**Product brief: autonomous orchard carrier**

**Who and why**
- Apple growers lose picking time carrying full crates. They need a four-wheeled robot cart that follows a picker, takes the crates to a collection point and comes back.

**What it must do**
- Carry 300 kg in a tray at least 1,300 × 900 mm inside.
- Let crates on and off from all four sides, with a loading height under 750 mm.
- Keep the load aboard on 15° slopes, and drive, stop and park there fully laden.
- Keep up with a picker at 0.6 m/s on clear, level ground; reach 5 km/h under remote control.
- Work 8 hours on one charge.
- Bring the fruit home without bruises over grass, ruts and roots.

**Where it works**
- Turn round in a 2.5 m aisle.
- No wider than 1,300 mm, no longer than 2,200 mm, and under 360 kg empty.
- Rain, mud, dust and low branches, all season.

**Safety**
- If it touches a person, it stops before any hard part reaches them. This must not depend on the navigation software.
- An emergency stop is within reach at the front and at the rear.
- People can roll it away with a flat battery.

**Business**
- 30 a year.
- A premium machine: reliability comes before price, but there is no budget for tooling that 30 a year can't repay.
- Choice of processes and suppliers is open.

---

**What the slope and the aisle ask for**

I plan for 315 kg empty, so 615 kg laden. On 15° each wheel needs 615 × 9.81 × sin 15° × 0.225 m / 4 = 88 Nm to hold, and about 33 Nm more to roll on soft ground: 121 Nm. With the load's centre 200 mm above the deck, the whole centre lies about 0.65 m up. Over a half track of 460 mm it tips sideways at about 35°.

**Decisions**

1. **The tray goes above the wheels.** A tray between them would load lower. But at the full 1,300 mm, two 120 mm tyres and 86 mm of upright and drive inboard of each leave 888 mm, less than the 900 asked, before any gate. Above 450 mm tyres the deck lies at 647 mm, and the tray measures 1,447 × 1,047 mm inside.

2. **It steers by skidding.** With steered front wheels at 30°, a 1,070 mm wheelbase turns on a radius of 1.85 m, too wide for the aisle. Turning on the spot, the bumper's corners sweep a circle of about 2.2 m. The price is scrubbed turf and high torque: an evenly loaded tyre can ask for 0.7 × 1,508 N × 0.225 m = 238 Nm.

3. **Each wheel has its own geared motor.** Motors in the body would need jointed shafts and take the battery's room. A gearless hub motor would need some 64 times the 4.8 Nm peak of the 115 mm motor chosen. A 70:1 planetary reducer at 92% turns 2.7 Nm into 174 Nm, and 4.8 into 309. The reducer is rated 170 Nm, and 310 at peak, so I count on 170 and 305 Nm at the wheel. At 4,200 rpm the wheel turns once a second, 1.41 m/s.

4. **The reducer carries torque only.** The hub runs on two 130 × 165 mm bearings, 60 mm apart, round the spindle that houses the motor. The drive flange's square floats in the hub cap, so wheel loads stay out of the gearing. Six pins take the torque on to the hub cover. A 5 Nm brake on the motor shaft gives 350 Nm at the wheel, against 88 to park.

5. **Springs, not rockers.** Two side rockers with a differential bar would keep four wheels down, but without springs they would pass knocks on to the fruit. Double wishbones with coil-over dampers give each wheel 16 mm down and 53 mm up. The load puts about 850 N on each front wheel. At a leverage of 2.3 and 172 N/mm this takes about 12 of the 23 mm of bump stroke, as the leverage grows a little with travel.

6. **Pivots sealed against mud.** The arms are milled from 28 mm 6061. Polymer bushes turn on greased steel sleeves, with an O-ring at each end. An M10 bolt clamps each sleeve with 25 kN. The forks are welded or bent narrow, then milled to 105.6 mm for a stack of 105.3, so the bolt needn't bend them far.

7. **One closed body above the suspension.** It is 2 mm sheet on 40 mm square tube, with a gasketed lid. A 51.2 V, 100 Ah battery holds 5.1 kWh; 450 W for 8 hours takes 3.6. The braking resistor hangs outside, under the floor, behind 20 mm of air.

8. **Touch stops it without the computer.** Each bumper slides back 100 mm on two sprung stays. Positive-opening switches act on a safety relay, which cuts the torque and sets the brakes. From 0.7 m/s on the level it needs 5 mm to open the switch, 35 mm in 50 ms and 42 mm of braking at a grip of 0.6: 82 mm. I plan with 87. The tray stands 80 mm ahead of the axles' middle and the bumper sweeps back. With its loop 930 mm from that middle, it would lead the latch hooks at the tray's front corners by only about 39 mm, and a laden stop from 0.25 m/s down 15° takes an estimated 42. So both loops stand at 991 mm, and the front one leads the hooks by 39 + 61 = 100.
   - Unless the remote's key is held, the relay keeps the speed to 0.25 m/s until the camera sees 1.5 m clear. Then it allows 0.5, or 0.7 below 3°.

9. **Four drop gates.** The side gates hang down outside the tyres. The front gate hangs before the nose, and the rear one lies on the lid. An open front gate partly covers the camera, so sensors under both end gates limit the carrier to 0.25 m/s under a held remote key.

**Making 30 a year**

- Body, towers, deck and gates: laser-cut sheet and sawn tube, welded and powder coated. Tabs in slots place the tower's cheeks and damper lugs.
- Hubs, spindles, covers and shafts: turned from bar or tube. At 120 a year a casting would still need its bearing seats turned.
- Arms: milled from plate and anodised.
- Rims: two halves from one spinning mandrel, held shut by twelve M6 bolts.
- Bought: motors, reducers, brakes, bearings, dampers, tyres, hinges, latches and electrical units.

**Cables**

- Each drive has a power and a signal cable, with plugs in the tower. They hang in loops, one on each side of the spring.
- Long leads run in clipped looms along the body's side walls, clear of the battery.

**Assembly**

1. Weld the frames, mill the forks, coat all but their milled lands.
2. Build each drive on the bench. Join its plugs in the open, then close the end cover.
3. Bolt on the towers; hang dampers, arms and drives; fit the wheels.
4. Fit the loaded electronics plates and the battery; close the lid.
5. Bolt on the bumpers, then the deck with ten M10 screws, then hang the gates.
6. Test wheels, brakes and every stop with the wheels off the ground.

**Service:** a wheel comes off with six screws, and a drive unplugs at its tower. Fuse, battery and electronics lie under the tray, so reaching them means lifting it off: a workshop job.

**Check against the brief**

- Payload 300 kg: springs and drives are sized for it; to be tested.
- Tray 1,447 × 1,047 mm inside, for 1,300 × 900 asked: met. Loading height under 750 mm: met from four sides, 647 mm at the deck and about 696 over the open rear gate.
- Load kept aboard at 15°: to be tested. The 1.5 mm gate sheets may bow between their posts if full crates slide; their bending has to be worked out.
- Driving on 15°: to be tested. The average wheel needs 121 of 170 Nm, but the most heavily loaded one comes to an estimated 167, which leaves almost nothing. A turn on the spot there asks an estimated 283 of 305 Nm. If the motors overheat or stall, they and the reducers must be larger.
- Stopping and parking on 15°: parking met, 88 of 350 Nm, and a grip of 0.27 where I count on 0.6; stopping to be tested.
- Following a picker, finding the collection point and coming back: not shown. Cameras and computer are drawn; the navigation software has to be worked out and tried.
- 0.6 m/s following: met, 0.7, as long as the picker stays 1.5 m ahead. 5 km/h: to be tested. It is 5.1 on the tyre's full diameter, and a loaded tyre rolls on a little less. Under a rolling radius of 221 mm it needs a faster motor.
- 8 hours: to be tested in the orchard. At an average of 450 W the battery lasts 11.
- Unbruised fruit: to be tested.
- Turning in 2.5 m: met, about 2.2 m before any side edges.
- Size: met as drawn, about 1,137 × 2,064 of 1,300 × 2,200 mm. That leaves 81 mm a side for the side edges and 136 in length for the scanners. Mass: an estimated 315 to 330 of 360 kg, to be weighed.
- Weather: seals, drains and a breather are in place; to be tested. Low branches: only crates stand above 820 mm; whether the latches snag is to be tested.
- Stop on touch: **missed in places.** A laden stop from 0.5 m/s down 15° takes an estimated 95 of the 100 mm by which the front bumper leads the latch hooks, so stops on wet grass, with the bumper touched at a corner, must show which speeds the relay may allow. On less grip than 0.6, the tray's front corners depend above 0.25 m/s on camera and computer, which aren't safety rated. An open front gate's corners hang about 61 − 5 = 56 mm behind the bumper's face, and an open rear gate's lie about 29 + 61 = 90 behind theirs: enough, at a grip of 0.6, for the 42 of a stop from 0.25 m/s, the limit with an end gate open. Down 15° on a grip under about 0.5 the front gate's 56 no longer suffice, so a lower limit has to be worked out for wet grass. The sides have no touch sensing at all, which matters in a turn on the spot. And from the full 1.41 m/s under the remote, a stop on the level takes about 5 + 70 + 169 = 244 mm, far more than the bumper's 100. The model doesn't have the changes below yet: it lacks the side edges, the scanners and the second front button. Two things must change before release:
   - Both sides need touch-sensing edges on the same relay, outside tray, tyres and the bumpers' bare ends. They must pass below the hanging side gates and come off for a wheel change; their depth, and a turning speed to suit, have to be worked out.
   - Above the speeds the bumper can stop from, the remote's key may count only while a safety-rated laser scanner at each end, wired to the relay, sees the way clear. Tall grass may trip it, so that needs a trial.
- Emergency stops: met with the gates shut, one 580 mm up at each end; **missed with the front gate open.** A dropped front gate hangs before the front button, which is then reached only through a window of the gate or from the side. Before release a second front button must sit where no dropped gate covers it; the place has to be worked out. The rear button stays in reach from behind, below the open rear gate's edge.
- Flat battery: to be tested. An outside 24 V supply, plugged into a socket, lets the brakes be released, or a wheel rolls free with its hub cap off. It then has no brake, so chocks must be supplied. The push force through the gearing isn't known yet.
- 30 a year without special tooling: met, but for simple jigs and the rim's mandrel. Price: not costed.

Two more things to watch: the springs' fatigue margin, estimated at only 1.2, and the pivots' softer thrust washers, which bear the full clamp and may bed in. Before release the springs' life has to be worked out from measured travel, and if the bolts lose clamp in a trial, the washers must be of the sleeves' harder steel.

design.py (build123d, millimetres) builds the pieces and their assembly, and ends with product, the parts list, where each made piece names the folder of its shop programs. Its other words: bodies: what moves as one, the first standing still; joins: how the copies of a body hold; joints: a tree, each at 0 in the pose drawn; stops: copies that meet at the end of a range; loops: pins that close a linkage; couples: gears, screws, belts and cables; followers: pushed along until they touch; rolls: how it runs on the floor; springs: their two ends; cables: drawn only; order: each copy with the way it comes from, and how far; show: about six seconds of the product at work; along: threaded on before the wire is fixed; carries: the load of its use; yearly: how many are made in a year; spec: the ratings, loads, sizes and flows of such a product; drives: what moves each axis; tools: tool points with their payload. Part 1 of 4:

FILE: design.py
"""Four-wheeled autonomous orchard carrier: hub drives on double wishbones, a sheet steel body, a tray with four drop gates.
The front is -y; the origin lies on the floor, midway between the axles."""
import math
from collections import defaultdict

from build123d import *


# ---- Running gear
TRACK, WHEELBASE = 920, 1070
TYRE_D, TYRE_W, LUG_H, LUGS = 450, 120, 12, 12
RIBS_AT, RIB_W, RIB_H = (22, 29, 36, 43), 3, 1.5  # fine ribs round each shoulder, between the lugs
AXLE_Y, AXLE_Z = WHEELBASE / 2, TYRE_D / 2
RIM_D = 254  # 10 inch bead seat
RIM_T, RIM_R, RIM_SEAT, RIM_FLARE, RIM_LIP = 2.5, 6, 30, 75, 8  # split rim
BEAD_D = 248  # the tyre's bead, off the rim
RIM_BORE, RIM_PCD, RIM_HEAD_ROOM = 191, 214, 15
VALVE_D, VALVE_STEM, VALVE_Z, VALVE_RISE, VALVE_L, VALVE_BEND = 11.5, 6.5, 17, 21, 27, 15  # bent tube valve TR87

# ---- Body; the rear nose is as the front one
BODY_Z, BODY_TOP, SKIN, SKIN_R = 455, 609, 2, 2
NOSE_X, NOSE_Y, FACET = 340, 842, 95
WAIST_X, WAIST_Y = 362, 615
FLOOR_TOP = BODY_Z + SKIN
WALL_H = BODY_TOP - FLOOR_TOP
RING_T, RING_W, GASKET_T, GASKET_SQUEEZE = 3, 30, 6, 2
BOSS_D, BOSS_L = 12, 20  # blind bosses set the squeeze and keep the lid's screws out of the body
LID_T, LID_LIP, LID_GAP = 2, 12, 1.5
LID_Z = BODY_TOP + RING_T + GASKET_T - GASKET_SQUEEZE
STRIP_L, STRIP_H, STRIP_T, STRIP_SCREWS = 1200, 48, 3, (-540, -180, 180, 540)
STEP_X, STEP_RIVETS, STEP_RIVET_D = 350, (505, 519), 4
CAMERA_X, CAMERA_Z, BEZEL_L, BEZEL_H, BEZEL_PROUD = -68, 524, 218, 46, 1.5
CAMERA_L, CAMERA_H, BASELINE = 192, 30, 130
CAMERA_DEEP, BEZEL_FLANGE, CAMERA_STUD, CAMERA_SCREW, BRACKET_T, GLASS_T = 43, 4, 116, 30, 2, 2
BEZEL_R, BEZEL_BACK, STUD_HOLE, GLASS_PLAY, GLASS_LIP = 2, (128, 31, 4), 6, 0.6, 2.5
PANEL_HOLE, STOP_AT, BUTTONS_AT = 22.3, (0, 580), [(0, 534), (-22, 492), (22, 492)]  # IEC 60947-5-1 panel holes
PORT_Y, BREAKER_Y, PORT_Z = 330, 400, 560  # isolator, charge socket and breaker; opposite, antenna, breather and release socket
RELEASE_KEY_AT, GATE_SOCKET_AT = (-700, 520), (-680, 585)  # key switch and gate sensor's socket in one side of each nose
FRAME, FRAME_WALL, FRAME_R = 40, 2, 4  # tube frame in the body
RAIL_X, RAIL_L, CROSS_OFF, PAD_T = 316, 1320, 105, 6
CROSS_L, FRAME_TOP = 2 * RAIL_X - FRAME, FLOOR_TOP + FRAME
RIVET_HOLE, RIVET_HEAD, VENT_D = 9, 1, 4
BATTERY_W, BATTERY_L, BATTERY_H, TRAY_T, TRAY_W, TRAY_LIP = 520, 440, 135, 3, 570, 50
STRAP_Y, STRAP_W, STRAP_T, STRAP_PAD, STRAP_GAP = 130, 40, 3, 6, 4
STRAP_PAD_L, STRAP_PAD_X = 60, 215
BATTERY_Z = FLOOR_TOP + TRAY_T
PLATE_X, PLATE_FROM, PLATE_TO, PLATE_T, PLATE_SCREW_X = 285, 240, 660, 5, 262
PLATE_Z = FRAME_TOP + RIVET_HEAD
GROMMET_HOLE, BUMPER_LEAD, CLINCH_HOLE, DRAINS = 16, (100, 718), 6.4, [(0, -330), (0, 330)]
HORN_X, HORN_ROOT, HORN_TIP = 50, 40, 8  # the tower pad tapers off along the cross tubes
POWER_GLAND, SIGNAL_GLAND, LEAD_GLAND, GLAND_PITCH = 20, 16, 12, 1.5  # M20, M16 and M12 cable glands
SOCKET_Y = {"Power": 19, "Signal": -27}  # two round connectors to each drive
SOCKET_THREAD = {"Power": 25, "Signal": 16, "Gate": 12}
SOCKET_ROOM, SOCKET_BACK, SOCKET_END = 16, 8, 22
PLUG_SIZE, CABLE_D = {"Power": (36, 80), "Signal": (21, 64), "Gate": (16, 48)}, {"Power": 11, "Signal": 8, "Gate": 4}
CLIP_W, CLIP_WALL, CLIP_TAB, CLIP_T, STUD_FLANGE = 9, 2.5, 5, 1.6, 0.8  # DIN 3016 rubber-lined clips
LOOM_D, LOOM_Z, LOOM_CLIPS = 24, 516, (-550, -430, -170, 0, 170, 430, 550)  # a loom along each side wall
BRANCH_D, BRANCH_SCREWS = 16, [(x, 260) for x in (-240, -130, 0, 130, 240)]  # and a branch across each plate
RESISTOR, RESISTOR_Y, RESISTOR_SCREW_Y = (400, 60, 60), 395, 18  # the brake resistor hangs under the floor, in the open air
RESISTOR_LEAD, THERMOSTAT_LEAD = (240, 320), (-240, 320)
HEAT_SHIELD_W, HEAT_SHIELD_T, HEAT_SHIELD_LEG, HEAT_SHIELD_FOOT, AIR_GAP = 90, 2, 225, 260, 20
FLOOR_STUD_AT, FLOOR_STUD_HOLE = (245, 32), 8
TRAY_WINDOWS_AT, TRAY_WINDOW = (130, 110), (200, 150, 20)
LID_SCREW_PITCH, LID_CORNER_SCREW, LID_NOSE_PITCH = 270, (318, 748), 215

# ---- Suspension: (x, z) of the pivots on the left side
LOWER_IN, LOWER_L, LOWER_SLOPE, DAMPER_ON_ARM = (160, 185), 176, -6.5, 94
UPPER_IN, UPPER_L, UPPER_SLOPE = (203, 290), 133, 6.5
DROOP, BUMP = -4.5, 14  # swing of the lower arm: 16 down and 53 up at the wheel
ARM_W, ARM_T, ARM_END_R, ARM_WINDOW_R = 96, 28, 10, 11
UPPER_WINDOW, LOWER_WINDOWS = (17, 100, 60), [(20, 60, 60), (128, 156, 60)]  # from, to, width
EYE_D, EYE_W, EYE_SLOT, EYE_SLOT_L, EYE_SLOT_R = 22, 18, 18.5, 44, 6.5
BUSH_BORE, BUSH_D, BUSH_L, BUSH_FLANGE_D, BUSH_FLANGE = 16, 18, 17, 24, 1  # ISO 3547 flanged bushes
THRUST_D, THRUST_T, THRUST_BORE, THRUST_GRIP, LEAD_IN = 30, 3.5, 12, 0.03, 1  # chamfered washers, pressed on the sleeve's ends
# Pivot and damper bolts, 8.8, are drawn to 45 Nm. A sleeve's shoulders bear that clamp, and it shortens by a third of the arm's float
END_FLOAT, PIVOT_CORD = 0.3, 1.5  # an O-ring round each flange keeps the mud out
SLEEVE_L, SLEEVE_SPIGOT = ARM_W + 2 * BUSH_FLANGE + END_FLOAT, THRUST_T - 0.3
# A fork is welded or bent narrow and then milled to size. Its stack slips between the bare lands, which the bolt draws onto it
CHEEK_GAP, CLEVIS_GAP, FORK_PLAY = 104, 17.2, 0.3
CHEEK_LAND, CLEVIS_LAND, LAND_RUN_OUT = 16, 13, 10  # how far a land reaches past its pivot; the radius at its end
TAB_L, TAB_H, TAB_PLAY, TABS_X, TABS_Z = 20, 4, 0.2, (185, 235), (200, 400)  # tabs in slots place cheeks and lugs for welding
CHEEK_T, TOWER_T, CHEEK_R, PIVOT_HOLE = 5, 6, 6, 10.5
BOLT_BORE, EYE_BORE, EYE_SLEEVE_L = 10.2, 14, EYE_SLOT - 0.1
CHEEK_CUT, CLEVIS_CUT = (SLEEVE_L + 2 * THRUST_T + FORK_PLAY - CHEEK_GAP) / 2, (EYE_SLEEVE_L + FORK_PLAY - CLEVIS_GAP) / 2
WEB_CLIP_Y, WEB_CLIP_Z = {"Power": 18, "Signal": -18}, 285  # each drive cable is clipped to the tower's web
CLEVIS_W, CLEVIS_DROP, SPANNER_HOLE, HAND_HOLE = 40, 14, 24, (72, 340, 430)
TOWER_X, TOWER_OUT, TOWER_FOOT, DAMPER_TOP = 133, 280, 163, 415
WEB_W, WING_W, WING_Z = 128, 160, 300  # the web's wings brace the cheeks fore and aft
TOWER_PLATE_X, TOWER_PLATE_W, SOCKET_X = (122, 288), 170, 165
TOWER_SCREWS = [(x, y) for x in (147, 265) for y in (-71, 71)]
UPRIGHT_X, UPRIGHT_DEEP, UPRIGHT_UP, UPRIGHT_DOWN = 365, 48, 102, 90
SPRING_D, SPRING_WIRE, SPRING_SEAT = 52, 10, 38
# At 172 N/mm the full load takes 12 of the 23 mm of stroke in front, and 19 on a 15 degree slope; the stroke ends at 2.5 times the laden weight.
SPRING_COILS, SPRING_L, SPRING_FREE = 8, 150, 158
SEAT_SPIGOT, RUBBER_D, RUBBER_GAP = 6, 26, 14  # a bump rubber on the damper's rod takes the last 9 mm
DAMPER_D, DAMPER_TUBE, PISTON_H, COLLAR_H, LOCK_RING_H = 30, 150, 10, 10, 6


def along(start, length, angle):
    return start[0] + length * math.cos(math.radians(angle)), start[1] + length * math.sin(math.radians(angle))


LOWER_OUT, UPPER_OUT = along(LOWER_IN, LOWER_L, LOWER_SLOPE), along(UPPER_IN, UPPER_L, UPPER_SLOPE)
DAMPER_FOOT = along(LOWER_IN, DAMPER_ON_ARM, LOWER_SLOPE)
DAMPER_HEAD, DAMPER_L = (DAMPER_FOOT[0], DAMPER_TOP), DAMPER_TOP - DAMPER_FOOT[1]
STROKE_OUT, STROKE_IN = (abs(math.dist(DAMPER_HEAD, along(LOWER_IN, DAMPER_ON_ARM, LOWER_SLOPE + swing)) - DAMPER_L) for swing in (DROOP, BUMP))

# ---- Hub drive: stations along the axle, from the upright's outer face
WHEEL_AT = TRACK / 2 - UPRIGHT_X
DRUM_D, CAP_D, CAP_AT, CAP_END, COVER_RIM = 190, 76, 146, 159, 136
FLANGE_D, SPINDLE_AT, FLANGE_END, SPINDLE_END, MOUNT_AT = 180, 5, 20, 124, (73, 26)
CUP_D, CUP_PLAY, CUP_END, CUP_FLOOR, CUP_BORE = 86, 0.2, -51, -31, 80  # the cup holds brake, encoder and plugs
CUP_KNEE, CUP_NOSE = -35, 74
GLANDS_AT, GLAND_SEAT, GLAND_SPLAY = {"Power": (-18, 22), "Signal": (-12, -22)}, -45, 25  # the glands aim past the spring, one each side
SEAL_BORE, SEAL_D, SEAL_W, SEAL_AT = 140, 170, 12, 23  # DIN 3760 seal
WEAR_BORE, WEAR_L, WEAR_GRIP = 139, 15, 0.08  # the seal's lip runs on a stainless sleeve
MAIN_BORE, MAIN_D, MAIN_W, MAIN_AT = 130, 165, 18, (36, 96)  # 61826 bearings
SMALL_BORE, SMALL_D, SMALL_W, SMALL_AT = 15, 28, 7, (18, 48)  # 6902 bearings
SHIELD_D, SHIELD_AT, SHIELD_END, SHIELD_BOSS, SHIELD_PCD = 133, 15, 21, 40, 124
LEAD_HOLE, LEAD_R, LEAD_ANGLE = 16, 37.5, 27  # the motor's leads run straight past the brake
STATOR_D, STATOR_BORE, STACK, WINDING, ROTOR_BORE = 115, 70, (27, 43), (23, 47), 30
BRAKE_D, BRAKE_BORE, BRAKE_AT, BRAKE_PCD, BRAKE_SINK = 70, 22, -10, 61, 6
DISC_D, DISC_T, DISCS_AT = 53, 3.6, (4, 9)
SHAFT_D, SHAFT_AT, SHAFT_END, KEY_W, KEY_L, KEY_DEEP, KEYS_AT = 12, -13.5, 77, 4, 12, 2.5, (5, 67)  # DIN 6885 keys
MAGNET_D, MAGNET_H, MAGNET_SUNK = 6, 2.5, 1.5
WALL_AT, REDUCER_AT, REDUCER_SEAT, REDUCER_D, RATIO = 48, 57, 90, 90, 70  # size 90 flange reducer, 70 long
REDUCER_FLANGE_D, REDUCER_FLANGE, REDUCER_PCD, GEAR_ROOM = 118, 7, 109, 119
OUTPUT_D, OUTPUT_AT, OUTPUT_PCD, OUTPUT_PILOT = 63, 127, 50, 31.5  # ISO 9409-1-50 flange
DRIVE_T, DRIVE_BORE, SQUARE, SQUARE_R, SQUARE_END = 4, 20, 35, 5, 154  # the square passes torque only
SQUARE_PLAY, SQUARE_FLOAT = 0.1, 1
HUB_AT, HUB_END, HUB_FLANGE_D, HUB_FLANGE, COVER_PCD, COVER_T = 22, 130, 236, 12, 177, 8
CAP_PILOT, CAP_PILOT_L, CAP_PCD, CAP_SINK, DOWEL_D, DOWEL_L = 48, 3, 62, 5, 6, 12
# The drive pins are pressed into the steel cap and slip into the cover; both holes are blind, so no pin can leave.
# With three of the six bearing, the brake's 350 Nm press the cover with 90 MPa.
PIN_D, PIN_L, PIN_PRESSED, PIN_PCD, PIN_GRIP, PIN_PLAY = 8, 16, 10, 64, 0.02, 0.03
NUT_D, NUT_H, NUT_PITCH, NUT_THREAD_L = 146, 8, 1.5, 12  # the thread runs on under the bearing, so the nut clamps at any width
CORD, GROOVE_W, GROOVE_DEEP = 2, 2.7, 1.55  # O-rings
END_GROOVE, COVER_GROOVE, SPIGOT_L, SPIGOT_PLAY = 8.5, 126.5, 7, 0.08
MAIN_SEAT, SMALL_SEAT = MAIN_D - 0.09, SMALL_BORE + 0.01  # R7, still tight in a warm aluminium hub; k5 on the rotor shaft
ROTOR_FLOAT = 0.2
RACE_SPACER_D, RACE_SPACER_L = 138, MAIN_AT[1] - MAIN_AT[0] - MAIN_W
BOARD_T, BOARD_R, BOARD_HOLE = 1.6, 3, 3.2
ENCODER_L, ENCODER_W, ENCODER_HOLE_X, SENSOR_Y = 48, 34, 19, 7
ENCODER_PLUGS = {"cable": (-12, -12), "motor": (8, -12), "brake": (14, -3)}
CARRIER_H, MAGNET_ROOM, PHASE_PLUG, PHASE_PLUG_AT = 7, 16, (28, 14, 12), (6, 19)
CONTROL_L, CONTROL_W, CONTROL_HOLE, CONTROL_AT, POST_H = 130, 90, (60, 40), (-70, 335), 10

# ---- Tray and gates
BED_W, BED_L, BED_Y, BED_Z, GATE_H = 1100, 1500, -80, 620, 200
TUBE, GATE_WALL, DECK_WALL, TUBE_R, PANEL_T, DECK_T = 25, 1.5, 2, 2.5, 1.5, 2
GATE_TOP, DECK_Z = BED_Z + GATE_H, BED_Z + TUBE
DECK_X, DECK_Y = BED_W / 2 - TUBE - PANEL_T, BED_L / 2 - 6
DECK_FRAME_X, DECK_FRAME_Y, DECK_TOP = DECK_X - 0.5, DECK_Y - 1, DECK_Z + DECK_T
BEARERS = (-540, -270, 0, 270, 540)  # each is bolted to both side walls
LUG_T, LUG_W, LUG_BOLT_Z, LUG_KNEE, LUG_FOOT, LUG_FLARE = 4, 50, 575, 18, 20, 20
SIDE_PANEL_Z, END_PANEL_Z, WINDOW_R = (643, 815), (649, 815), 22
SIDE_WINDOW, END_WINDOW = (330, 687, 783), (228, 685, 779)  # width, sill, top
SIDE_PITCH, END_PITCH, CORNER_X, END_PANEL_X = 510, 315, 509.5, 515
PIVOT_EAR_DEEP, PIVOT_EAR_Z = 30, (638, 690)  # a stub on each middle post sets the pivot ahead of the lid
PIVOT_IN, PIVOT_Z, PIVOT_LUG_T, PIVOT_LUG_GAP = 7.5, 650, 6, 1.5
PIVOT_Y, PIVOT_SPAN = BED_L / 2 + PIVOT_EAR_DEEP - PIVOT_IN, TUBE + 2 * (PIVOT_LUG_T + PIVOT_LUG_GAP)
FRICTION_D, FRICTION_T = 16, 2  # squeezed into the lugs' gaps, four washers hold an end gate at any angle
BUFFER_Z, BUFFER_HOLE, SEAM = 770, 8, 3  # the latch draws the side gate onto a rubber buffer in the seam
POST_HOLE, POST_VENT, CRUSH_SLEEVE = 8.5, 15, {4: (4.3, 6), 5: (5.3, 8)}  # sleeves carry the screws' clamp through the tubes
HINGES_Y, HINGE_SCREW = (-680, -190, 190, 680), 20
HINGE_X, HINGE_DROP = 543, 7  # a dropped gate hangs 16 outside the tyres, and 12 at full droop
GATE_SENSOR_AT, GATE_SENSOR_D, GATE_SENSOR_L = (475, TUBE / 2 - DECK_FRAME_Y), 12, 35  # one in the deck under each end gate
GATE_SENSOR_TOP, GATE_SENSOR_CAP, FLAG_L, FLAG_T = DECK_TOP - 0.5, 7, 42, 4
LATCH_Z, LATCH_PAD_L, LATCH_PAD_H, LATCH_PAD_T = 770, 58, 50, 4
LATCH_PIN, LATCH_SCREWS, KEEPER_SCREWS, LATCH_OPEN = (75, 8), [(44, -19.5), (44, 19.5)], [(-18, -6), (-18, 6)], 95
LATCH_THROW, CLAW_T, HOOK_X, HOOK_LIP = 5, 5.5, (-9, -4), 4  # the claw lies under the keeper's hook, and so holds both gates

# ---- Bumpers
BUMPER_Y, BUMPER_Z, LOOP_H, LOOP_D = 991, 347, 44, 22
LOOP_WALL, END_SOCKET = 4, 14.2
BOW_FLAT, BOW_R, BOW_ANGLE, BOW_TAIL = 230, 850, 17, 40
END_D, END_IN, END_OUT = 14, 20, 25
STAY_X, STAY_D, GUIDE_D, GUIDE_AT = 200, 22, 30, 181
# The stays slide in their guides against springs, 50 to 155 N for the two. A switch opens after 5 mm, and relay and brakes drop in 50 ms.
# Laden, at a grip of 0.6, the carrier then stands after 87 mm from 0.7 m/s on the level, and after 95 from 0.5 m/s down 15 degrees.
# The front bumper leads the latch hooks at the tray's corners by 100. With anything near, the speed is 0.25 m/s, and the stop 42 down 15 degrees.
BUMPER_STROKE = 100
STAY_TIP, STAY_WEB, STAY_TAIL, STAY_BORE, STAY_RAMP = -8, (186, 190), 271, 15, 30
GUIDE_WALL, LINER_D, LINER_L, LINER_FLANGE, GUIDE_PLUG = 3, 25, 80, 2, (6, 4)
STAY_PIN, STAY_PIN_L, STAY_SLOT = 6, 65, 8  # the loop is pinned in slots: one end fully back draws the pins 12.4 together, of 16
STAY_PINS = [(s * (STAY_X + STAY_SLOT / 2), 0) for s in (-1, 1)]
RETURN_D, RETURN_WIRE, RETURN_COILS, RETURN_FREE = 14, 1.5, 42, 225
ROLLER_D, SWITCH_TRAVEL, SWITCH_NECK, SWITCH_BODY, SWITCH_SCREWS = 10, 3, 14, (50, 30, 16), [(34, -10), (34, 10)]
HANGERS_Y, HANGER_W, HANGER_T, FOOT_W, FOOT_L, FOOT_BACK, FOOT_SCREW = (784, 668), 50, 5, 66, 60, 4, (23, 28)
GUARD_H, GUARD_FRONT, GUARD_R, CUSHION_R, BAND_W, BAND_T, BAND_X = 74, 17, 13, 40, 22, 1.2, 165
CREST_L, CREST_TOP, CREST_H, CREST_W, CREST_Y = 270, 150, 18, 24, 8
BOW_ARC_END = (BOW_FLAT + BOW_R * math.sin(math.radians(BOW_ANGLE)), BOW_R * (1 - math.cos(math.radians(BOW_ANGLE))))
BOW_END = along(BOW_ARC_END, BOW_TAIL, BOW_ANGLE)
GUIDE_END = STAY_TAIL + BUMPER_STROKE + GUIDE_PLUG[0]
RETURN_L = STAY_TAIL + BUMPER_STROKE - STAY_WEB[1]

# ---- Electrical units: case (length, width, height), and terminals on top
UNITS = {
    "Motor controller": ((150, 140, 36), {"plus": (-20, -55), "minus": (20, -55), "left Power": (55, 19), "right Power": (-55, -19),
                                          "left Signal": (55, -27), "right Signal": (-55, 27), "bus in": (-20, 55), "bus out": (20, 55),
                                          "enable": (-55, -55)}),
    "Computer": ((140, 130, 58), {"power": (55, -50), "front camera": (55, 50), "rear camera": (30, -50), "bus": (-55, 20), "imu": (-55, -20),
                                  "radio": (-55, -50), "way clear": (5, -50)}),
    "Inertial sensor": ((36, 36, 18), {"data": (0, 0)}),
    "Radio": ((50, 44, 22), {"data": (12, -10), "enable": (12, 10), "antenna": (-12, 0)}),
    "Main fuse": ((70, 30, 26), {"in": (-22, 0), "out": (22, 0)}),
    "Contactor": ((56, 54, 50), {"in": (16, -12), "out": (-16, -12), "coil": (0, 16)}),
    "Precharge resistor": ((50, 20, 16), {"in": (16, 0), "out": (-16, 0)}),
    "Brake chopper": ((60, 40, 25), {"plus": (-20, -10), "minus": (20, -10), "out": (20, 10)}),
    "Minus bar": ((80, 24, 18), {"battery": (-30, 0), "rear": (-10, 0), "front": (10, 0), "loads": (30, 0)}),
    "Converter 12 V": ((74, 64, 30), {"plus": (24, -18), "minus": (24, 18), "out": (-24, 0)}),
    "Converter 24 V": ((74, 64, 30), {"plus": (24, -18), "minus": (24, 18), "out": (-24, 0)}),
    "Safety relay": ((136, 68, 52), {"front stop": (52, -20), "front gate": (26, -20), "front bumper": (0, -20), "brakes": (-26, -20),
                                     "thermostat": (-52, -20), "supply": (52, 0), "remote": (26, 0), "reset": (0, 0), "way clear": (-26, 0),
                                     "front drives": (-52, 0), "coil": (52, 20), "rear drives": (26, 20), "rear bumper": (0, 20),
                                     "rear stop": (-26, 20), "rear gate": (-52, 20)}),
}
CONTROL_PLUGS = {"supply": (-45, -37), "bus": (-23, -37), "computer": (-5, -37), "front buttons": (18, -37), "rear buttons": (42, -37),
                 "front left": (-39, 37), "front right": (-13, 37), "rear left": (13, 37), "rear right": (39, 37), "release": (56, -12)}
EAR, EAR_T, TERMINAL_H = 14, 3, 6
FRONT_UNITS = {"Motor controller": (0, AXLE_Y), "Computer": (150, 335), "Inertial sensor": (-215, 295), "Radio": (-215, 375)}
REAR_UNITS = {"Motor controller": (0, AXLE_Y), "Main fuse": (150, 285), "Contactor": (150, 385), "Precharge resistor": (150, 465),
              "Brake chopper": (175, 625), "Minus bar": (0, 285),
              "Converter 24 V": (0, 385), "Converter 12 V": (-160, 300), "Safety relay": (-160, 400)}

# ---- Standard parts
CLEAR = {3: 3.4, 4: 4.5, 5: 5.5, 6: 6.6, 8: 9, 10: 11}
PITCH = {3: 0.5, 4: 0.7, 5: 0.8, 6: 1, 8: 1.25, 10: 1.5}
TAP_DEPTH = {3: 8, 4: 10, 5: 12}
CAP_HEAD = {3: (5.5, 2.5), 4: (7, 3), 5: (8.5, 4), 6: (10, 5), 8: (13, 6), 10: (16, 8)}  # across, key
BUTTON_HEAD = {4: (7.6, 2.2, 2.5), 5: (9.5, 2.75, 3)}  # across, high, key
GLANDS = {12: (15, 12, 16.8, 16.3, 22, 6.5), 16: (19, 15.2, 21.3, 19.5, 25, 10),
          20: (24, 19, 26, 22, 28, 12)}  # flats, neck, cap, cap's end, high, bore
WELD_NUT, WELD_NUT_HOLE = {8: (14, 6.5), 10: (17, 8)}, {8: 10.5, 10: 12.5}  # DIN 929: flats and height; the hole for its collar
FLANGE_HEAD = (10, 14.2, 1.1)  # M6 flange bolts and nuts: flats, flange and its thickness
LOCK_NUT = {4: (7, 3.2, 5), 6: (10, 5.2, 7), 10: (16, 8.4, 11.4)}  # flats, hexagon, high
CAP_SCREWS = {"Pivot bolt": (10, 130), "Damper bolt": (10, 110), "Clevis bolt": (10, 45), "Tower screw": (10, 25), "Deck screw": (10, 25),
              "Drive screw": (8, 25), "Rim screw": (8, 16), "Bumper screw": (8, 20), "Stay bolt": (8, 200),
              "Output screw": (6, 14), "Plate screw": (6, 16), "Reducer screw": (5, 16), "Cover screw": (5, 16), "Resistor screw": (5, 10),
              "Brake screw": (4, 25), "Switch screw": (4, 25), "Cap screw": (4, 16), "Clip screw": (4, 16), "Unit screw": (4, 8),
              "Encoder screw": (3, 14), "Board screw": (3, 8)}
BUTTON_SCREWS = {"Lid screw": (5, 10), "Strip screw": (5, 10), "Leaf screw": (5, 35), "Flap screw": (5, 30), "Shield screw": (4, 12),
                 "Camera screw": (4, 8), "Keeper screw": (4, 35), "Latch screw": (4, 8)}


def ring_of(count, pcd, start=0):
    return [along((0, 0), pcd / 2, start + 360 * k / count) for k in range(count)]


def corners(x, y):
    return [(-x, -y), (x, -y), (x, y), (-x, y)]


def unit_screws(name):
    length, width, _ = UNITS[name][0]
    x = (length + EAR) / 2
    return corners(x, width / 2 - 15) if width > 100 else [(-x, 0), (x, 0)]


def clip_eye(d):
    """How far a clip's eye lies beside its screw, and above the tab's underside."""
    return d / 2 + CLIP_WALL + CLIP_TAB, d / 2 + CLIP_WALL


WEB_CLIP_HOLES = {kind: (y + math.copysign(clip_eye(CABLE_D[kind])[0], y), WEB_CLIP_Z) for kind, y in WEB_CLIP_Y.items()}
LOOM_STUDS = [(y, LOOM_Z + clip_eye(LOOM_D)[0]) for y in LOOM_CLIPS]
RESISTOR_SCREWS, FLOOR_STUDS = corners((RESISTOR[0] + EAR) / 2, RESISTOR_SCREW_Y), corners(*FLOOR_STUD_AT)
GLAND_SEATS = {kind: Pos(x, y, GLAND_SEAT) * Rot(180 + math.copysign(GLAND_SPLAY, y), 0, 0) for kind, (x, y) in GLANDS_AT.items()}
MOUNT_HOLES, RIM_HOLES, COVER_HOLES = corners(*MOUNT_AT), ring_of(6, RIM_PCD, 30), ring_of(6, COVER_PCD)
RIM_BOLTS = ring_of(12, RIM_PCD, 15)  # they keep the split rim shut when the wheel is off: at 2.5 bar, 1.8 kN each and 160 MPa in the rim
SHIELD_HOLES, BRAKE_HOLES, REDUCER_HOLES = ring_of(3, SHIELD_PCD, 90), ring_of(3, BRAKE_PCD, 90), ring_of(8, REDUCER_PCD, 22.5)
DOWEL_HOLE, *OUTPUT_HOLES = ring_of(8, OUTPUT_PCD, 22.5)
CAP_HOLES, DRIVE_PINS = ring_of(2, CAP_PCD), [p for p in ring_of(8, PIN_PCD) if abs(p[1]) > 1]
CAP_REAM, COVER_REAM = PIN_PRESSED, PIN_L - PIN_PRESSED + 0.3
ENCODER_HOLES = [(-ENCODER_HOLE_X, 0), (ENCODER_HOLE_X, 0)]
ENCODER_BOARD_HOLES = [(x, SENSOR_Y) for x, _ in ENCODER_HOLES]
PLATE_GROMMETS = [(s * SOCKET_X, AXLE_Y + s * y) for s in (-1, 1) for y in SOCKET_Y.values()]
LID_SCREWS = [p for k in (0.5, 1.5) for p in corners(WAIST_X - RING_W / 2, k * LID_SCREW_PITCH)] + corners(*LID_CORNER_SCREW)
LID_SCREWS += [(k * LID_NOSE_PITCH, s * (NOSE_Y - RING_W / 2)) for k in (-1, 0, 1) for s in (-1, 1)]
PLATE_SCREWS = [(x, AXLE_Y + y) for x in (-PLATE_SCREW_X, PLATE_SCREW_X) for y in (-CROSS_OFF, CROSS_OFF)]
FOOT_SCREWS = [(x, y + FOOT_SCREW[1]) for y in HANGERS_Y for x in (-FOOT_SCREW[0], FOOT_SCREW[0])]
HINGE_SCREWS = [y + side * HINGE_SCREW for y in HINGES_Y for side in (-1, 1)]
GATE_X, DECK_RAIL_X, SEAM_X = (BED_W - TUBE) / 2, DECK_FRAME_X - TUBE / 2, BED_W / 2 - TUBE - SEAM / 2


# ======== Sketches and features that many pieces share
def outline(points, plane=Plane.XY):
    """A closed outline; a third number rounds that corner."""
    with BuildSketch(plane) as sketch:
        Polygon(*[p[:2] for p in points], align=None)
        for x, y, radius in (p for p in points if len(p) > 2):
            fillet(sketch.vertices().sort_by_distance((x, y))[0], radius)
    return sketch.sketch


def section(*points):
    """The half section of a round piece, from (diameter, z); a third number chamfers that corner."""
    with BuildSketch(Plane.XZ) as sketch:
        Polygon(*[(p[0] / 2, p[1]) for p in points], align=None)
        for d, z, size in (p for p in points if len(p) > 2):
            chamfer(sketch.vertices().sort_by_distance((d / 2, z))[0], size)
    return sketch.sketch


def folded(points, thickness, radius, plane=Plane.XY):
    """The section of bent sheet, whose metal lies to the left of the line."""
    ways = [(Vector(b) - Vector(a)).normalized() for a, b in zip(points, points[1:])]
    near, far = [], []
    for point, a, b in zip(points, ways[:1] + ways, ways + ways[-1:]):
        step, turn = Vector(-a.Y - b.Y, a.X + b.X) * (thickness / (1 + a.dot(b))), a.cross(b).Z
        radii = [()] * 2 if abs(turn) < 1e-9 else [(radius + thickness,), (radius,)][::1 if turn > 0 else -1]
        near.append((*point, *radii[0]))
        far.append((point[0] + step.X, point[1] + step.Y, *radii[1]))
    return outline(near + far[::-1], plane)


def oblong(x0, x1, y0, y1, radius, plane=Plane.XY):
    return outline([(x0, y0, radius), (x1, y0, radius), (x1, y1, radius), (x0, y1, radius)], plane)


def block(x0, x1, y0, y1, z0, z1, mode=Mode.ADD):
    with Locations((x0, y0, z0)):
        Box(x1 - x0, y1 - y0, z1 - z0, align=Align.MIN, mode=mode)


def boss(d, z0, z1, at=((0, 0),), mode=Mode.ADD):
    with Locations(*[(x, y, (z0 + z1) / 2) for x, y in at]):
        Cylinder(d / 2, abs(z1 - z0), mode=mode)


def holes(d, at, plane=Plane.XY):
    """Holes right through, square to the plane."""
    with Locations(*[plane.location * Pos(x, y) for x, y in at]):
        Hole(d / 2)


def blind_threads(d, at, face, sense):
    """Tapped holes from a face, up (1) or down (-1); the drill goes three pitches further."""
    boss(d, face, face + sense * TAP_DEPTH[d], at, Mode.SUBTRACT)
    boss(d - PITCH[d], face, face + sense * (TAP_DEPTH[d] + 3 * PITCH[d]), at, Mode.SUBTRACT)


def blind_reamed(d, depth, at, face, sense):
    """Reamed holes with a lead-in; a flat drill goes 0.5 further."""
    with Locations(*[(x, y, face + sense * 0.15) for x, y in at]):
        Cone(d / 2 + 0.3, d / 2, 0.3, rotation=(90 - 90 * sense, 0, 0), mode=Mode.SUBTRACT)
    boss(d, face, face + sense * depth, at, Mode.SUBTRACT)
    boss(round(d - 0.3, 1), face, face + sense * (depth + 0.5), at, Mode.SUBTRACT)


def tab_slots(along_x, along_y, at):
    with BuildSketch() as slots:
        with Locations(*at):
            Rectangle(along_x + TAB_PLAY, along_y + TAB_PLAY)
    return slots.sketch


def square_tube(size, wall, radius, width=None):
    with BuildSketch(Plane.YZ) as sketch:
        RectangleRounded(width or size, size, radius)
        RectangleRounded((width or size) - 2 * wall, size - 2 * wall, radius - wall, mode=Mode.SUBTRACT)
    return sketch.sketch


def wall_holes(d, xs, size):
    """Holes in a tube's upper wall only."""
    boss(d, 0, size, [(x, 0) for x in xs], Mode.SUBTRACT)


def hexagon(flats, z):
    with BuildSketch(Plane.XY.offset(z)) as sketch:
        RegularPolygon(flats / 2, 6, major_radius=False)
    return sketch.sketch


def groove(d, z):
    """The corners of an O-ring groove in a spigot, in rising z."""
    return (d, z - GROOVE_W / 2), (d - 2 * GROOVE_DEEP, z - GROOVE_W / 2), (d - 2 * GROOVE_DEEP, z + GROOVE_W / 2), (d, z + GROOVE_W / 2)


def octagon(inset):
    """The body's top in plan."""
    x, y, diagonal = WAIST_X - inset, NOSE_Y - inset, NOSE_X - FACET + NOSE_Y - inset * math.sqrt(2)
    half = [(diagonal - y, -y), (x, x - diagonal), (x, diagonal - x), (diagonal - y, y)]
    return half + [(-u, -v) for u, v in half]


# ======== Body
FACET_PLANE = Plane((NOSE_X - FACET / 2, FACET / 2, -FLOOR_TOP), x_dir=(1, 1, 0), z_dir=(1, -1, 0))
FLANK_PLANE = Plane((NOSE_X, NOSE_Y, -FLOOR_TOP), x_dir=(0, 1, 0), z_dir=(1, 0, 0))


def make_floor():
    edge = SKIN + SKIN_R
    quarter = [(NOSE_X - FACET, NOSE_Y, edge), (NOSE_X, NOSE_Y - FACET, edge), (NOSE_X, WAIST_Y), (WAIST_X, WAIST_Y, edge)]
    half = [(x, -y, *r) for x, y, *r in quarter] + quarter[::-1]
    with BuildPart() as part:
        extrude(outline(half + [(-x, -y, *r) for x, y, *r in half]), SKIN)
        holes(CLEAR[10], [p for x, y in TOWER_SCREWS for p in corners(x, AXLE_Y + y)])
        for kind, y in SOCKET_Y.items():
            holes(SOCKET_THREAD[kind] + SOCKET_ROOM, [(s * SOCKET_X, axle + s * y) for s in (-1, 1) for axle in (-AXLE_Y, AXLE_Y)])
        holes(CLEAR[8], [p for x, y in FOOT_SCREWS for p in corners(STAY_X + x, y)])
        holes(LEAD_GLAND + 0.3, corners(*BUMPER_LEAD) + DRAINS + [THERMOSTAT_LEAD])
        holes(SIGNAL_GLAND + 0.3, [RESISTOR_LEAD])
    return part.part


def make_nose_wall():
    side = [(NOSE_X - FACET, 0), (NOSE_X, FACET), (NOSE_X, NOSE_Y - WAIST_Y)]
    with BuildPart() as part:
        extrude(folded([(-x, y) for x, y in side[::-1]] + side, SKIN, SKIN_R), WALL_H)
        with BuildSketch(Plane.XZ):
            with Locations((CAMERA_X, CAMERA_Z - FLOOR_TOP)):
                RectangleRounded(BEZEL_L + 1, BEZEL_H + 1, BEZEL_R)
        extrude(amount=-SKIN, mode=Mode.SUBTRACT)
        with BuildSketch(FACET_PLANE):
            with Locations(STOP_AT, *BUTTONS_AT):
                Circle(PANEL_HOLE / 2)
        extrude(amount=2 * SKIN, both=True, mode=Mode.SUBTRACT)
        with BuildSketch(FLANK_PLANE):
            for at, d in ((RELEASE_KEY_AT, PANEL_HOLE), (GATE_SOCKET_AT, SOCKET_THREAD["Gate"] + 0.3)):
                with Locations(at):
                    Circle(d / 2)
        extrude(amount=-SKIN, mode=Mode.SUBTRACT)
    return part.part


def make_side_wall():
    back = NOSE_X - SKIN - WAIST_X
    with BuildPart() as part:
        extrude(folded([(back, -WAIST_Y), (0, -WAIST_Y), (0, WAIST_Y), (back, WAIST_Y)], SKIN, SKIN_R), WALL_H)
        holes(PANEL_HOLE, [(y, PORT_Z - FLOOR_TOP) for y in (-PORT_Y, PORT_Y, BREAKER_Y)], Plane.YZ)
        holes(WELD_NUT_HOLE[10], [(y, LUG_BOLT_Z - FLOOR_TOP) for y in BEARERS], Plane.YZ)
        holes(CLINCH_HOLE, [(y, STRIP_H / 2) for y in STRIP_SCREWS], Plane.YZ)  # for M5 clinch nuts
        holes(STEP_RIVET_D + 0.1, [(STEP_X - WAIST_X, z - FLOOR_TOP) for z in STEP_RIVETS], Plane.XZ)
    return part.part


def make_top_ring():
    with BuildPart() as part:
        extrude(outline([(*p, 4) for p in octagon(0)]), RING_T)
        extrude(outline([(*p, 20) for p in octagon(RING_W)]), RING_T, mode=Mode.SUBTRACT)
        holes(BOSS_D + 0.2, LID_SCREWS)
    return part.part


def make_lid_boss():
    with BuildPart() as part:
        boss(BOSS_D, -BOSS_L, 0)
        blind_threads(5, [(0, 0)], 0, -1)
    return part.part


def make_lid_gasket():
    with BuildPart() as part:
        extrude(outline([(*p, 4) for p in octagon(3)]), GASKET_T)
        extrude(outline([(*p, 20) for p in octagon(RING_W - 3)]), GASKET_T, mode=Mode.SUBTRACT)
        holes(BOSS_D, LID_SCREWS)
    return part.part


def make_lid():
    flat, edge = [Vector(p) for p in octagon(SKIN_R - LID_GAP)], SKIN_R + LID_T
    with BuildPart() as part:
        extrude(outline([(p.X, p.Y) for p in flat]), LID_T)
        for a, b in zip(flat, flat[1:] + flat[:1]):
            across = Plane((a + b) / 2, x_dir=(b - a).cross(Vector(0, 0, 1)), z_dir=a - b)
            extrude(folded([(edge, LID_T - LID_LIP), (edge, LID_T), (-1, LID_T)], LID_T, SKIN_R, across), (b - a).length / 2 - 0.5, both=True)
        holes(CLEAR[5], LID_SCREWS)
    return part.part


def make_side_strip():
    with BuildPart() as part:
        extrude(oblong(-STRIP_L / 2, STRIP_L / 2, -STRIP_H / 2, STRIP_H / 2, 3), STRIP_T)
        holes(CLEAR[5], [(x, 0) for x in STRIP_SCREWS])
    return part.part


def make_frame_rail():
    with BuildPart() as part:
        extrude(square_tube(FRAME, FRAME_WALL, FRAME_R), RAIL_L / 2, both=True)
        wall_holes(RIVET_HOLE, (-STRAP_Y, STRAP_Y), FRAME)
    return part.part


def make_cross_tube():
    with BuildPart() as part:
        extrude(square_tube(FRAME, FRAME_WALL, FRAME_R), CROSS_L / 2, both=True)
        wall_holes(RIVET_HOLE, (-PLATE_SCREW_X, PLATE_SCREW_X), FRAME)
        wall_holes(VENT_D, [0], FRAME)
    return part.part


def make_tower_pad():
    y = CROSS_OFF - FRAME / 2
    half = [(CROSS_L / 2, y, 5), (HORN_X, y, 2), (HORN_X, y - HORN_TIP, 3), (TOWER_PLATE_X[0], y - HORN_ROOT, 20)]
    with BuildPart() as part:
        extrude(outline(half + [(u, -v, r) for u, v, r in half[::-1]]), PAD_T)
        holes(WELD_NUT_HOLE[10], TOWER_SCREWS)
        for kind, v in SOCKET_Y.items():
            holes(SOCKET_THREAD[kind], [(SOCKET_X, v)])
    return part.part


def make_bumper_pad():
    with BuildPart() as part:
        extrude(oblong(-FOOT_W / 2 - 4, FOOT_W / 2 + 4, HANGERS_Y[1] + 8, HANGERS_Y[0] + 48, 5), PAD_T)
        holes(WELD_NUT_HOLE[8], FOOT_SCREWS)
    return part.part


def make_bed_pad():
    with BuildPart() as part:
        extrude(oblong(-LUG_W / 2, LUG_W / 2, -20, 20, 5), PAD_T)
        holes(CLEAR[10], [(0, 0)])
    return part.part


def make_battery_tray():
    y = BATTERY_L / 2 + TRAY_T + STRAP_GAP
    with BuildPart() as part:
        extrude(folded([(-y, TRAY_LIP), (-y, 0), (y, 0), (y, TRAY_LIP)], TRAY_T, TRAY_T, Plane.YZ), TRAY_W / 2, both=True)
        with BuildSketch():
            with Locations(*corners(*TRAY_WINDOWS_AT)):
                RectangleRounded(*TRAY_WINDOW)
        extrude(amount=TRAY_T, mode=Mode.SUBTRACT)
    return part.part


def make_battery_strap():
    leg, foot, top = BATTERY_W / 2 + 3, RAIL_X + 14, BATTERY_Z + BATTERY_H + STRAP_GAP - PLATE_Z
    with BuildPart() as part:
        extrude(folded([(-foot, 0), (-leg, 0), (-leg, top), (leg, top), (leg, 0), (foot, 0)], STRAP_T, STRAP_T, Plane.XZ), STRAP_W / 2, both=True)
        holes(CLEAR[6], [(-RAIL_X, 0), (RAIL_X, 0)])
    return part.part


def make_strap_pad():
    with BuildPart() as part:
        extrude(oblong(-STRAP_PAD_L / 2, STRAP_PAD_L / 2, -STRAP_W / 2, STRAP_W / 2, 3), STRAP_PAD)
    return part.part


def plate_threads(units):
    return [(x + u, y + v) for name, (x, y) in units.items() for u, v in unit_screws(name)]


def mounting_plate(units, posts=(), leads=()):
    with BuildPart() as part:
        extrude(oblong(-PLATE_X, PLATE_X, PLATE_FROM, PLATE_TO, 10), PLATE_T)
        holes(CLEAR[6], PLATE_SCREWS)
        holes(GROMMET_HOLE, [*PLATE_GROMMETS, *leads])
        holes(4, plate_threads(units) + BRANCH_SCREWS)
        if posts:
            holes(3, posts)
    return part.part


CONTROL_POSTS = [(CONTROL_AT[0] + x, CONTROL_AT[1] + y) for x, y in corners(*CONTROL_HOLE)]


def make_front_plate():
    return mounting_plate(FRONT_UNITS, CONTROL_POSTS)


def make_rear_plate():
    return mounting_plate(REAR_UNITS, leads=[RESISTOR_LEAD, THERMOSTAT_LEAD])


def make_heat_shield():
    """It carries the brake resistor and keeps its heat off the floor; z points down."""
    leg, foot = HEAT_SHIELD_LEG, HEAT_SHIELD_FOOT
    with BuildPart() as part:
        extrude(folded([(-foot, 0), (-leg, 0), (-leg, AIR_GAP), (leg, AIR_GAP), (leg, 0), (foot, 0)], HEAT_SHIELD_T, HEAT_SHIELD_T, Plane.XZ),
                HEAT_SHIELD_W / 2, both=True)
        holes(FLOOR_STUD_HOLE, FLOOR_STUDS)
        holes(CLINCH_HOLE, RESISTOR_SCREWS)  # for M5 clinch nuts
    return part.part


def make_control_board():
    with BuildPart() as part:
        extrude(oblong(-CONTROL_L / 2, CONTROL_L / 2, -CONTROL_W / 2, CONTROL_W / 2, BOARD_R), BOARD_T)
        holes(BOARD_HOLE, corners(*CONTROL_HOLE))
    return part.part


GLASS_FRONT = SKIN + BEZEL_PROUD - 2
CAMERA_FRONT = GLASS_FRONT - GLASS_T - 0.5
CAMERA_STUDS, CAMERA_SCREWS = [(-CAMERA_STUD, 0), (CAMERA_STUD, 0)], [(-CAMERA_SCREW, 0), (CAMERA_SCREW, 0)]


def make_bezel():
    x, y, radius = BEZEL_BACK
    with BuildPart() as part:
        extrude(oblong(-x, x, -y, y, radius), -BEZEL_FLANGE)
        extrude(oblong(-BEZEL_L / 2, BEZEL_L / 2, -BEZEL_H / 2, BEZEL_H / 2, BEZEL_R), SKIN + BEZEL_PROUD)
        with BuildSketch(Plane.XY.offset(GLASS_FRONT)):
            SlotOverall(CAMERA_L + GLASS_PLAY, CAMERA_H + GLASS_PLAY)
        extrude(amount=-2 * BEZEL_FLANGE, mode=Mode.SUBTRACT)
        with BuildSketch():
            SlotOverall(CAMERA_L - 2 * GLASS_LIP, CAMERA_H - 2 * GLASS_LIP)
        extrude(amount=2 * BEZEL_FLANGE, mode=Mode.SUBTRACT)
        holes(STUD_HOLE, CAMERA_STUDS)
    return part.part


def make_camera_glass():
    with BuildPart() as part:
        with BuildSketch():
            SlotOverall(CAMERA_L, CAMERA_H)
        extrude(amount=-GLASS_T)
    return part.part

def make_camera_bracket():
    leg, foot, back = CAMERA_L / 2 + 4, BEZEL_BACK[0], CAMERA_FRONT - CAMERA_DEEP
    with BuildPart() as part:
        extrude(folded([(foot, -BEZEL_FLANGE), (leg, -BEZEL_FLANGE), (leg, back), (-leg, back), (-leg, -BEZEL_FLANGE), (-foot, -BEZEL_FLANGE)],
                       BRACKET_T, BRACKET_T, Plane.XZ), 17, both=True)
        holes(CLEAR[4], CAMERA_STUDS + CAMERA_SCREWS)
        holes(16, [(0, 0)])
    return part.part


# ======== Suspension
TOWER_TOP = BODY_Z - PAD_T
CHEEKS_Y, DAMPER_LUGS_Y = ([s * (gap + t) / 2 for s in (-1, 1)] for gap, t in ((CHEEK_GAP, TOWER_T), (CLEVIS_GAP, CHEEK_T)))


def make_tower_cheek(milled=True):
    with BuildPart() as part:
        extrude(outline([(TOWER_X, TOWER_TOP), (TOWER_X, TOWER_FOOT), (LOWER_IN[0] + 20, TOWER_FOOT, 20), (UPPER_IN[0] + 24, UPPER_IN[1] - 8, 60),
                         (TOWER_OUT, DAMPER_TOP - 20, 30), (TOWER_OUT, TOWER_TOP)]), TOWER_T)
        for x, z in zip(TABS_X, TABS_Z):
            block(x - TAB_L / 2, x + TAB_L / 2, TOWER_TOP, TOWER_TOP + TAB_H, 0, TOWER_T)
            block(TOWER_X - TAB_H, TOWER_X, z - TAB_L / 2, z + TAB_L / 2, 0, TOWER_T)
        holes(PIVOT_HOLE, [LOWER_IN, UPPER_IN])
        holes(SPANNER_HOLE, [DAMPER_HEAD])
        for x, z in (LOWER_IN, UPPER_IN) if milled else ():
            with BuildSketch(Plane.YZ.offset(x - CHEEK_LAND)):
                SlotCenterPoint((TOWER_FOOT, CHEEK_CUT - LAND_RUN_OUT), (z + CHEEK_LAND, CHEEK_CUT - LAND_RUN_OUT), 2 * LAND_RUN_OUT)
            extrude(amount=TOWER_OUT - x, mode=Mode.SUBTRACT)
    return part.part


def make_opposite_cheek(milled=True):
    cheek = make_tower_cheek(milled)
    with BuildPart() as part:
        mirror(cheek, Plane.XY.offset(TOWER_T / 2))
    return part.part


def make_tower_web():
    width, low, high = HAND_HOLE  # to the drive's plugs
    half = [(WEB_W / 2, TOWER_FOOT, 4), (WEB_W / 2, WING_Z, 100), (WING_W / 2, TOWER_TOP - 10, 20), (WING_W / 2, TOWER_TOP)]
    with BuildPart() as part:
        extrude(outline(half + [(-y, *rest) for y, *rest in half[::-1]]), CHEEK_T)
        extrude(oblong(-width / 2, width / 2, low, high, width / 4), CHEEK_T, mode=Mode.SUBTRACT)
        extrude(tab_slots(TOWER_T, TAB_L, [(y, z) for y in CHEEKS_Y for z in TABS_Z]), CHEEK_T, mode=Mode.SUBTRACT)
        holes(CLEAR[4], WEB_CLIP_HOLES.values())
    return part.part


def make_damper_lug(milled=True):
    x, top = CLEVIS_W / 2, TOWER_TOP - DAMPER_TOP
    with BuildPart() as part:
        extrude(outline([(-x, -CLEVIS_DROP, 12), (x, -CLEVIS_DROP, 12), (x, top), (-x, top)]), CHEEK_T)
        block(-TAB_L / 2, TAB_L / 2, top, top + TAB_H, 0, CHEEK_T)
        holes(PIVOT_HOLE, [(0, 0)])
        if milled:
            block(-x, x, -CLEVIS_DROP, CLEVIS_LAND, 0, CLEVIS_CUT, Mode.SUBTRACT)
    return part.part


def make_tower_plate():
    with BuildPart() as part:
        extrude(oblong(*TOWER_PLATE_X, -TOWER_PLATE_W / 2, TOWER_PLATE_W / 2, 8), PAD_T)
        holes(CLEAR[10], TOWER_SCREWS)
        extrude(tab_slots(TAB_L, TOWER_T, [(x, y) for x in TABS_X for y in CHEEKS_Y]), PAD_T, mode=Mode.SUBTRACT)
        extrude(tab_slots(TAB_L, CHEEK_T, [(DAMPER_HEAD[0], y) for y in DAMPER_LUGS_Y]), PAD_T, mode=Mode.SUBTRACT)
        for kind, y in SOCKET_Y.items():
            holes(SOCKET_THREAD[kind] + SOCKET_ROOM, [(SOCKET_X, y)])
    return part.part


UPRIGHT_LAND = round(UPPER_OUT[0] - UPRIGHT_X) + CHEEK_LAND


def make_upright(bore=CUP_D + CUP_PLAY, milled=True):
    y = CHEEK_GAP / 2 + CHEEK_T
    cheek = [(0, -UPRIGHT_DOWN), (0, UPRIGHT_UP), (-UPRIGHT_DEEP, UPRIGHT_UP, 18), (-UPRIGHT_DEEP, -UPRIGHT_DOWN, 18)]
    with BuildPart() as part:
        extrude(folded([(-UPRIGHT_DEEP, -y), (0, -y), (0, y), (-UPRIGHT_DEEP, y)], CHEEK_T, CHEEK_R), UPRIGHT_UP, both=True)
        extrude(outline(cheek, Plane.XZ), y + 1, both=True, mode=Mode.INTERSECT)
        holes(PIVOT_HOLE, [(x - UPRIGHT_X, z - AXLE_Z) for x, z in (LOWER_OUT, UPPER_OUT)], Plane.XZ)
        holes(CLEAR[8], [(across, up) for up, across in MOUNT_HOLES], Plane.YZ)
        holes(bore, [(0, 0)], Plane.YZ)
        if milled:
            block(-UPRIGHT_DEEP, UPRIGHT_LAND, -CHEEK_GAP / 2 - CHEEK_CUT, CHEEK_GAP / 2 + CHEEK_CUT, -UPRIGHT_DOWN, UPRIGHT_UP, Mode.SUBTRACT)
    return part.part


def wishbone(length, windows, eye=None):
    """An arm along x from its inner pivot."""
    with BuildPart() as part:
        extrude(oblong(-ARM_T / 2, length + ARM_T / 2, -ARM_T / 2, ARM_T / 2, ARM_END_R, Plane.XZ), ARM_W / 2, both=True)
        for start, end, width in windows:
            extrude(oblong(start, end, -width / 2, width / 2, ARM_WINDOW_R), ARM_T, both=True, mode=Mode.SUBTRACT)
        holes(BUSH_D, [(0, 0), (length, 0)], Plane.XZ)
        chamfer([e for e in part.edges().filter_by(GeomType.CIRCLE) if abs(e.radius - BUSH_D / 2) < 0.01], 0.5)
        if eye:
            extrude(oblong(eye - EYE_SLOT_L / 2, eye + EYE_SLOT_L / 2, -EYE_SLOT / 2, EYE_SLOT / 2, EYE_SLOT_R), ARM_T, both=True, mode=Mode.SUBTRACT)
            holes(BOLT_BORE, [(eye, 0)], Plane.XZ)
    return part.part


def make_upper_arm():
    return wishbone(UPPER_L, [UPPER_WINDOW])


def make_lower_arm():
    return wishbone(LOWER_L, LOWER_WINDOWS, DAMPER_ON_ARM)


def make_pivot_sleeve():
    run, seat, end = BUSH_BORE - 0.06, THRUST_BORE + THRUST_GRIP, SLEEVE_L + SLEEVE_SPIGOT
    with BuildPart() as part:
        revolve(section((BOLT_BORE, -SLEEVE_SPIGOT), (seat, -SLEEVE_SPIGOT, 0.4), (seat, 0), (run, 0, 0.2), (run, SLEEVE_L, 0.2), (seat, SLEEVE_L),
                        (seat, end, 0.4), (BOLT_BORE, end)), Axis.Z)
    return part.part


def make_thrust_washer():
    with BuildPart() as part:
        revolve(section((THRUST_BORE, 0, 0.2), (THRUST_D, 0), (THRUST_D, THRUST_T, LEAD_IN), (THRUST_BORE, THRUST_T)), Axis.Z)
    return part.part


def make_eye_sleeve():
    with BuildPart() as part:
        revolve(section((BOLT_BORE, 0), (EYE_BORE - 0.06, 0, 0.3), (EYE_BORE - 0.06, EYE_SLEEVE_L, 0.3), (BOLT_BORE, EYE_SLEEVE_L)), Axis.Z)
    return part.part


def make_spring():
    with BuildPart() as part:
        boss(SPRING_D, 0, SPRING_L)
        holes(SPRING_D - 2 * SPRING_WIRE, [(0, 0)])
    return part.part


def make_pivot_bush():
    with BuildPart() as part:
        revolve(section((BUSH_BORE, BUSH_FLANGE), (BUSH_FLANGE_D, BUSH_FLANGE), (BUSH_FLANGE_D, 0), (BUSH_D + 0.04, 0), (BUSH_D + 0.04, -BUSH_L, 0.4),
                        (BUSH_BORE, -BUSH_L)), Axis.Z)
    return part.part


PISTON_AT = -DAMPER_TUBE + 6 + STROKE_OUT  # the piston's underside, from the top eye


def make_damper_body():
    with BuildPart() as part:
        Cylinder(EYE_D / 2, EYE_W, rotation=(90, 0, 0))
        chamfer(part.edges().filter_by(GeomType.CIRCLE), LEAD_IN)
        boss(16, -20, -7.5)
        boss(DAMPER_D, -DAMPER_TUBE, -20)
        boss(24, PISTON_AT - STROKE_OUT, PISTON_AT + PISTON_H + STROKE_IN, mode=Mode.SUBTRACT)
        boss(12.1, -DAMPER_TUBE, PISTON_AT, mode=Mode.SUBTRACT)
        holes(EYE_BORE, [(0, 0)], Plane.XZ)
    return part.part


def make_damper_rod():
    with BuildPart() as part:
        Cylinder(EYE_D / 2, EYE_W, rotation=(90, 0, 0))
        chamfer(part.edges().filter_by(GeomType.CIRCLE), LEAD_IN)
        boss(16, 7.5, SPRING_SEAT)
        boss(SPRING_D, SPRING_SEAT - 5, SPRING_SEAT)
        boss(SPRING_D - 2 * SPRING_WIRE - 1, SPRING_SEAT, SPRING_SEAT + SEAT_SPIGOT)
        boss(12, SPRING_SEAT, DAMPER_L + PISTON_AT)
        boss(23.9, DAMPER_L + PISTON_AT, DAMPER_L + PISTON_AT + PISTON_H)
        holes(EYE_BORE, [(0, 0)], Plane.XZ)
    return part.part


def make_bump_rubber():
    foot, top = SPRING_SEAT + SEAT_SPIGOT, DAMPER_L - DAMPER_TUBE - RUBBER_GAP
    with BuildPart() as part:
        revolve(section((12, foot), (RUBBER_D, foot, 1), (RUBBER_D, top, 2), (12, top)), Axis.Z)
    return part.part


def make_spring_collar(height):
    with BuildPart() as part:
        revolve(section((DAMPER_D, 0), (SPRING_D, 0, 0.5), (SPRING_D, height, 0.5), (DAMPER_D, height)), Axis.Z)
        holes(5, ring_of(6, SPRING_D + 1))  # notches for a hook spanner
    return part.part


# ======== Hub drive: z runs outward along the axle
def make_spindle():
    lip, wall = WALL_AT + SMALL_W, REDUCER_AT - 0.5
    with BuildPart() as part:
        revolve(section((SHIELD_D, SPINDLE_AT, 1), (FLANGE_D, SPINDLE_AT, 0.5), (FLANGE_D, FLANGE_END, 1), (WEAR_BORE + WEAR_GRIP, FLANGE_END),
                        (WEAR_BORE + WEAR_GRIP, MAIN_AT[0], 1), (MAIN_BORE, MAIN_AT[0]), (MAIN_BORE, SPINDLE_END, 1), (GEAR_ROOM, SPINDLE_END, 0.5),
                        (GEAR_ROOM, REDUCER_SEAT), (REDUCER_D, REDUCER_SEAT, 0.5), (REDUCER_D, wall), (SMALL_D - 4, wall), (SMALL_D - 4, lip),
                        (SMALL_D, lip), (SMALL_D, WALL_AT, 0.5), (STATOR_D - 4, WALL_AT), (STATOR_D - 4, STACK[1]), (STATOR_D + 0.05, STACK[1]),
                        (STATOR_D + 0.05, SHIELD_END, 0.5), (SHIELD_D, SHIELD_END)), Axis.Z)
        boss(8, SPINDLE_AT, FLANGE_END, MOUNT_HOLES, Mode.SUBTRACT)
        blind_threads(5, REDUCER_HOLES, REDUCER_SEAT, -1)
        blind_threads(4, SHIELD_HOLES, SHIELD_END, 1)
    return part.part


def make_end_cover():
    spigot, end, inside = SHIELD_D - SPIGOT_PLAY, SPINDLE_AT + SPIGOT_L, SPINDLE_AT - 1
    with BuildPart() as part:
        revolve(section((0, CUP_END), (CUP_NOSE, CUP_END), (CUP_D, CUP_KNEE), (CUP_D, 0), (FLANGE_D, 0, 0.5), (FLANGE_D, SPINDLE_AT, 0.5),
                        (spigot, SPINDLE_AT), *groove(spigot, END_GROOVE), (spigot, end, 0.5), (SHIELD_D - 10, end), (SHIELD_D - 10, inside),
                        (CUP_BORE, inside, 1), (CUP_BORE, CUP_FLOOR), (0, CUP_FLOOR)), Axis.Z)
        holes(CLEAR[8], MOUNT_HOLES)
        for seat, d in zip(GLAND_SEATS.values(), (POWER_GLAND, SIGNAL_GLAND)):
            with Locations(seat):
                Box(2 * CUP_D, CUP_D, -CUP_END, align=(Align.CENTER, Align.CENTER, Align.MIN), mode=Mode.SUBTRACT)
                Hole(d / 2, -CUP_FLOOR)
    return part.part


def make_bearing_shield():
    floor, end = SMALL_AT[0] - ROTOR_FLOAT, SMALL_AT[0] + SMALL_W
    with BuildPart() as part:
        revolve(section((SMALL_D - 4, SHIELD_AT), (SHIELD_D - 0.04, SHIELD_AT, 0.5), (SHIELD_D - 0.04, SHIELD_END, 0.8), (SHIELD_BOSS, SHIELD_END),
                        (SHIELD_BOSS, end, 0.5), (SMALL_D, end, 0.5), (SMALL_D, floor), (SMALL_D - 4, floor)), Axis.Z)
        holes(CLEAR[4], SHIELD_HOLES)
        holes(4, BRAKE_HOLES)
        holes(LEAD_HOLE, [along((0, 0), LEAD_R, LEAD_ANGLE)])
    return part.part


ROTOR_AT, ROTOR_END = STACK[0] - 1, STACK[1] + 1
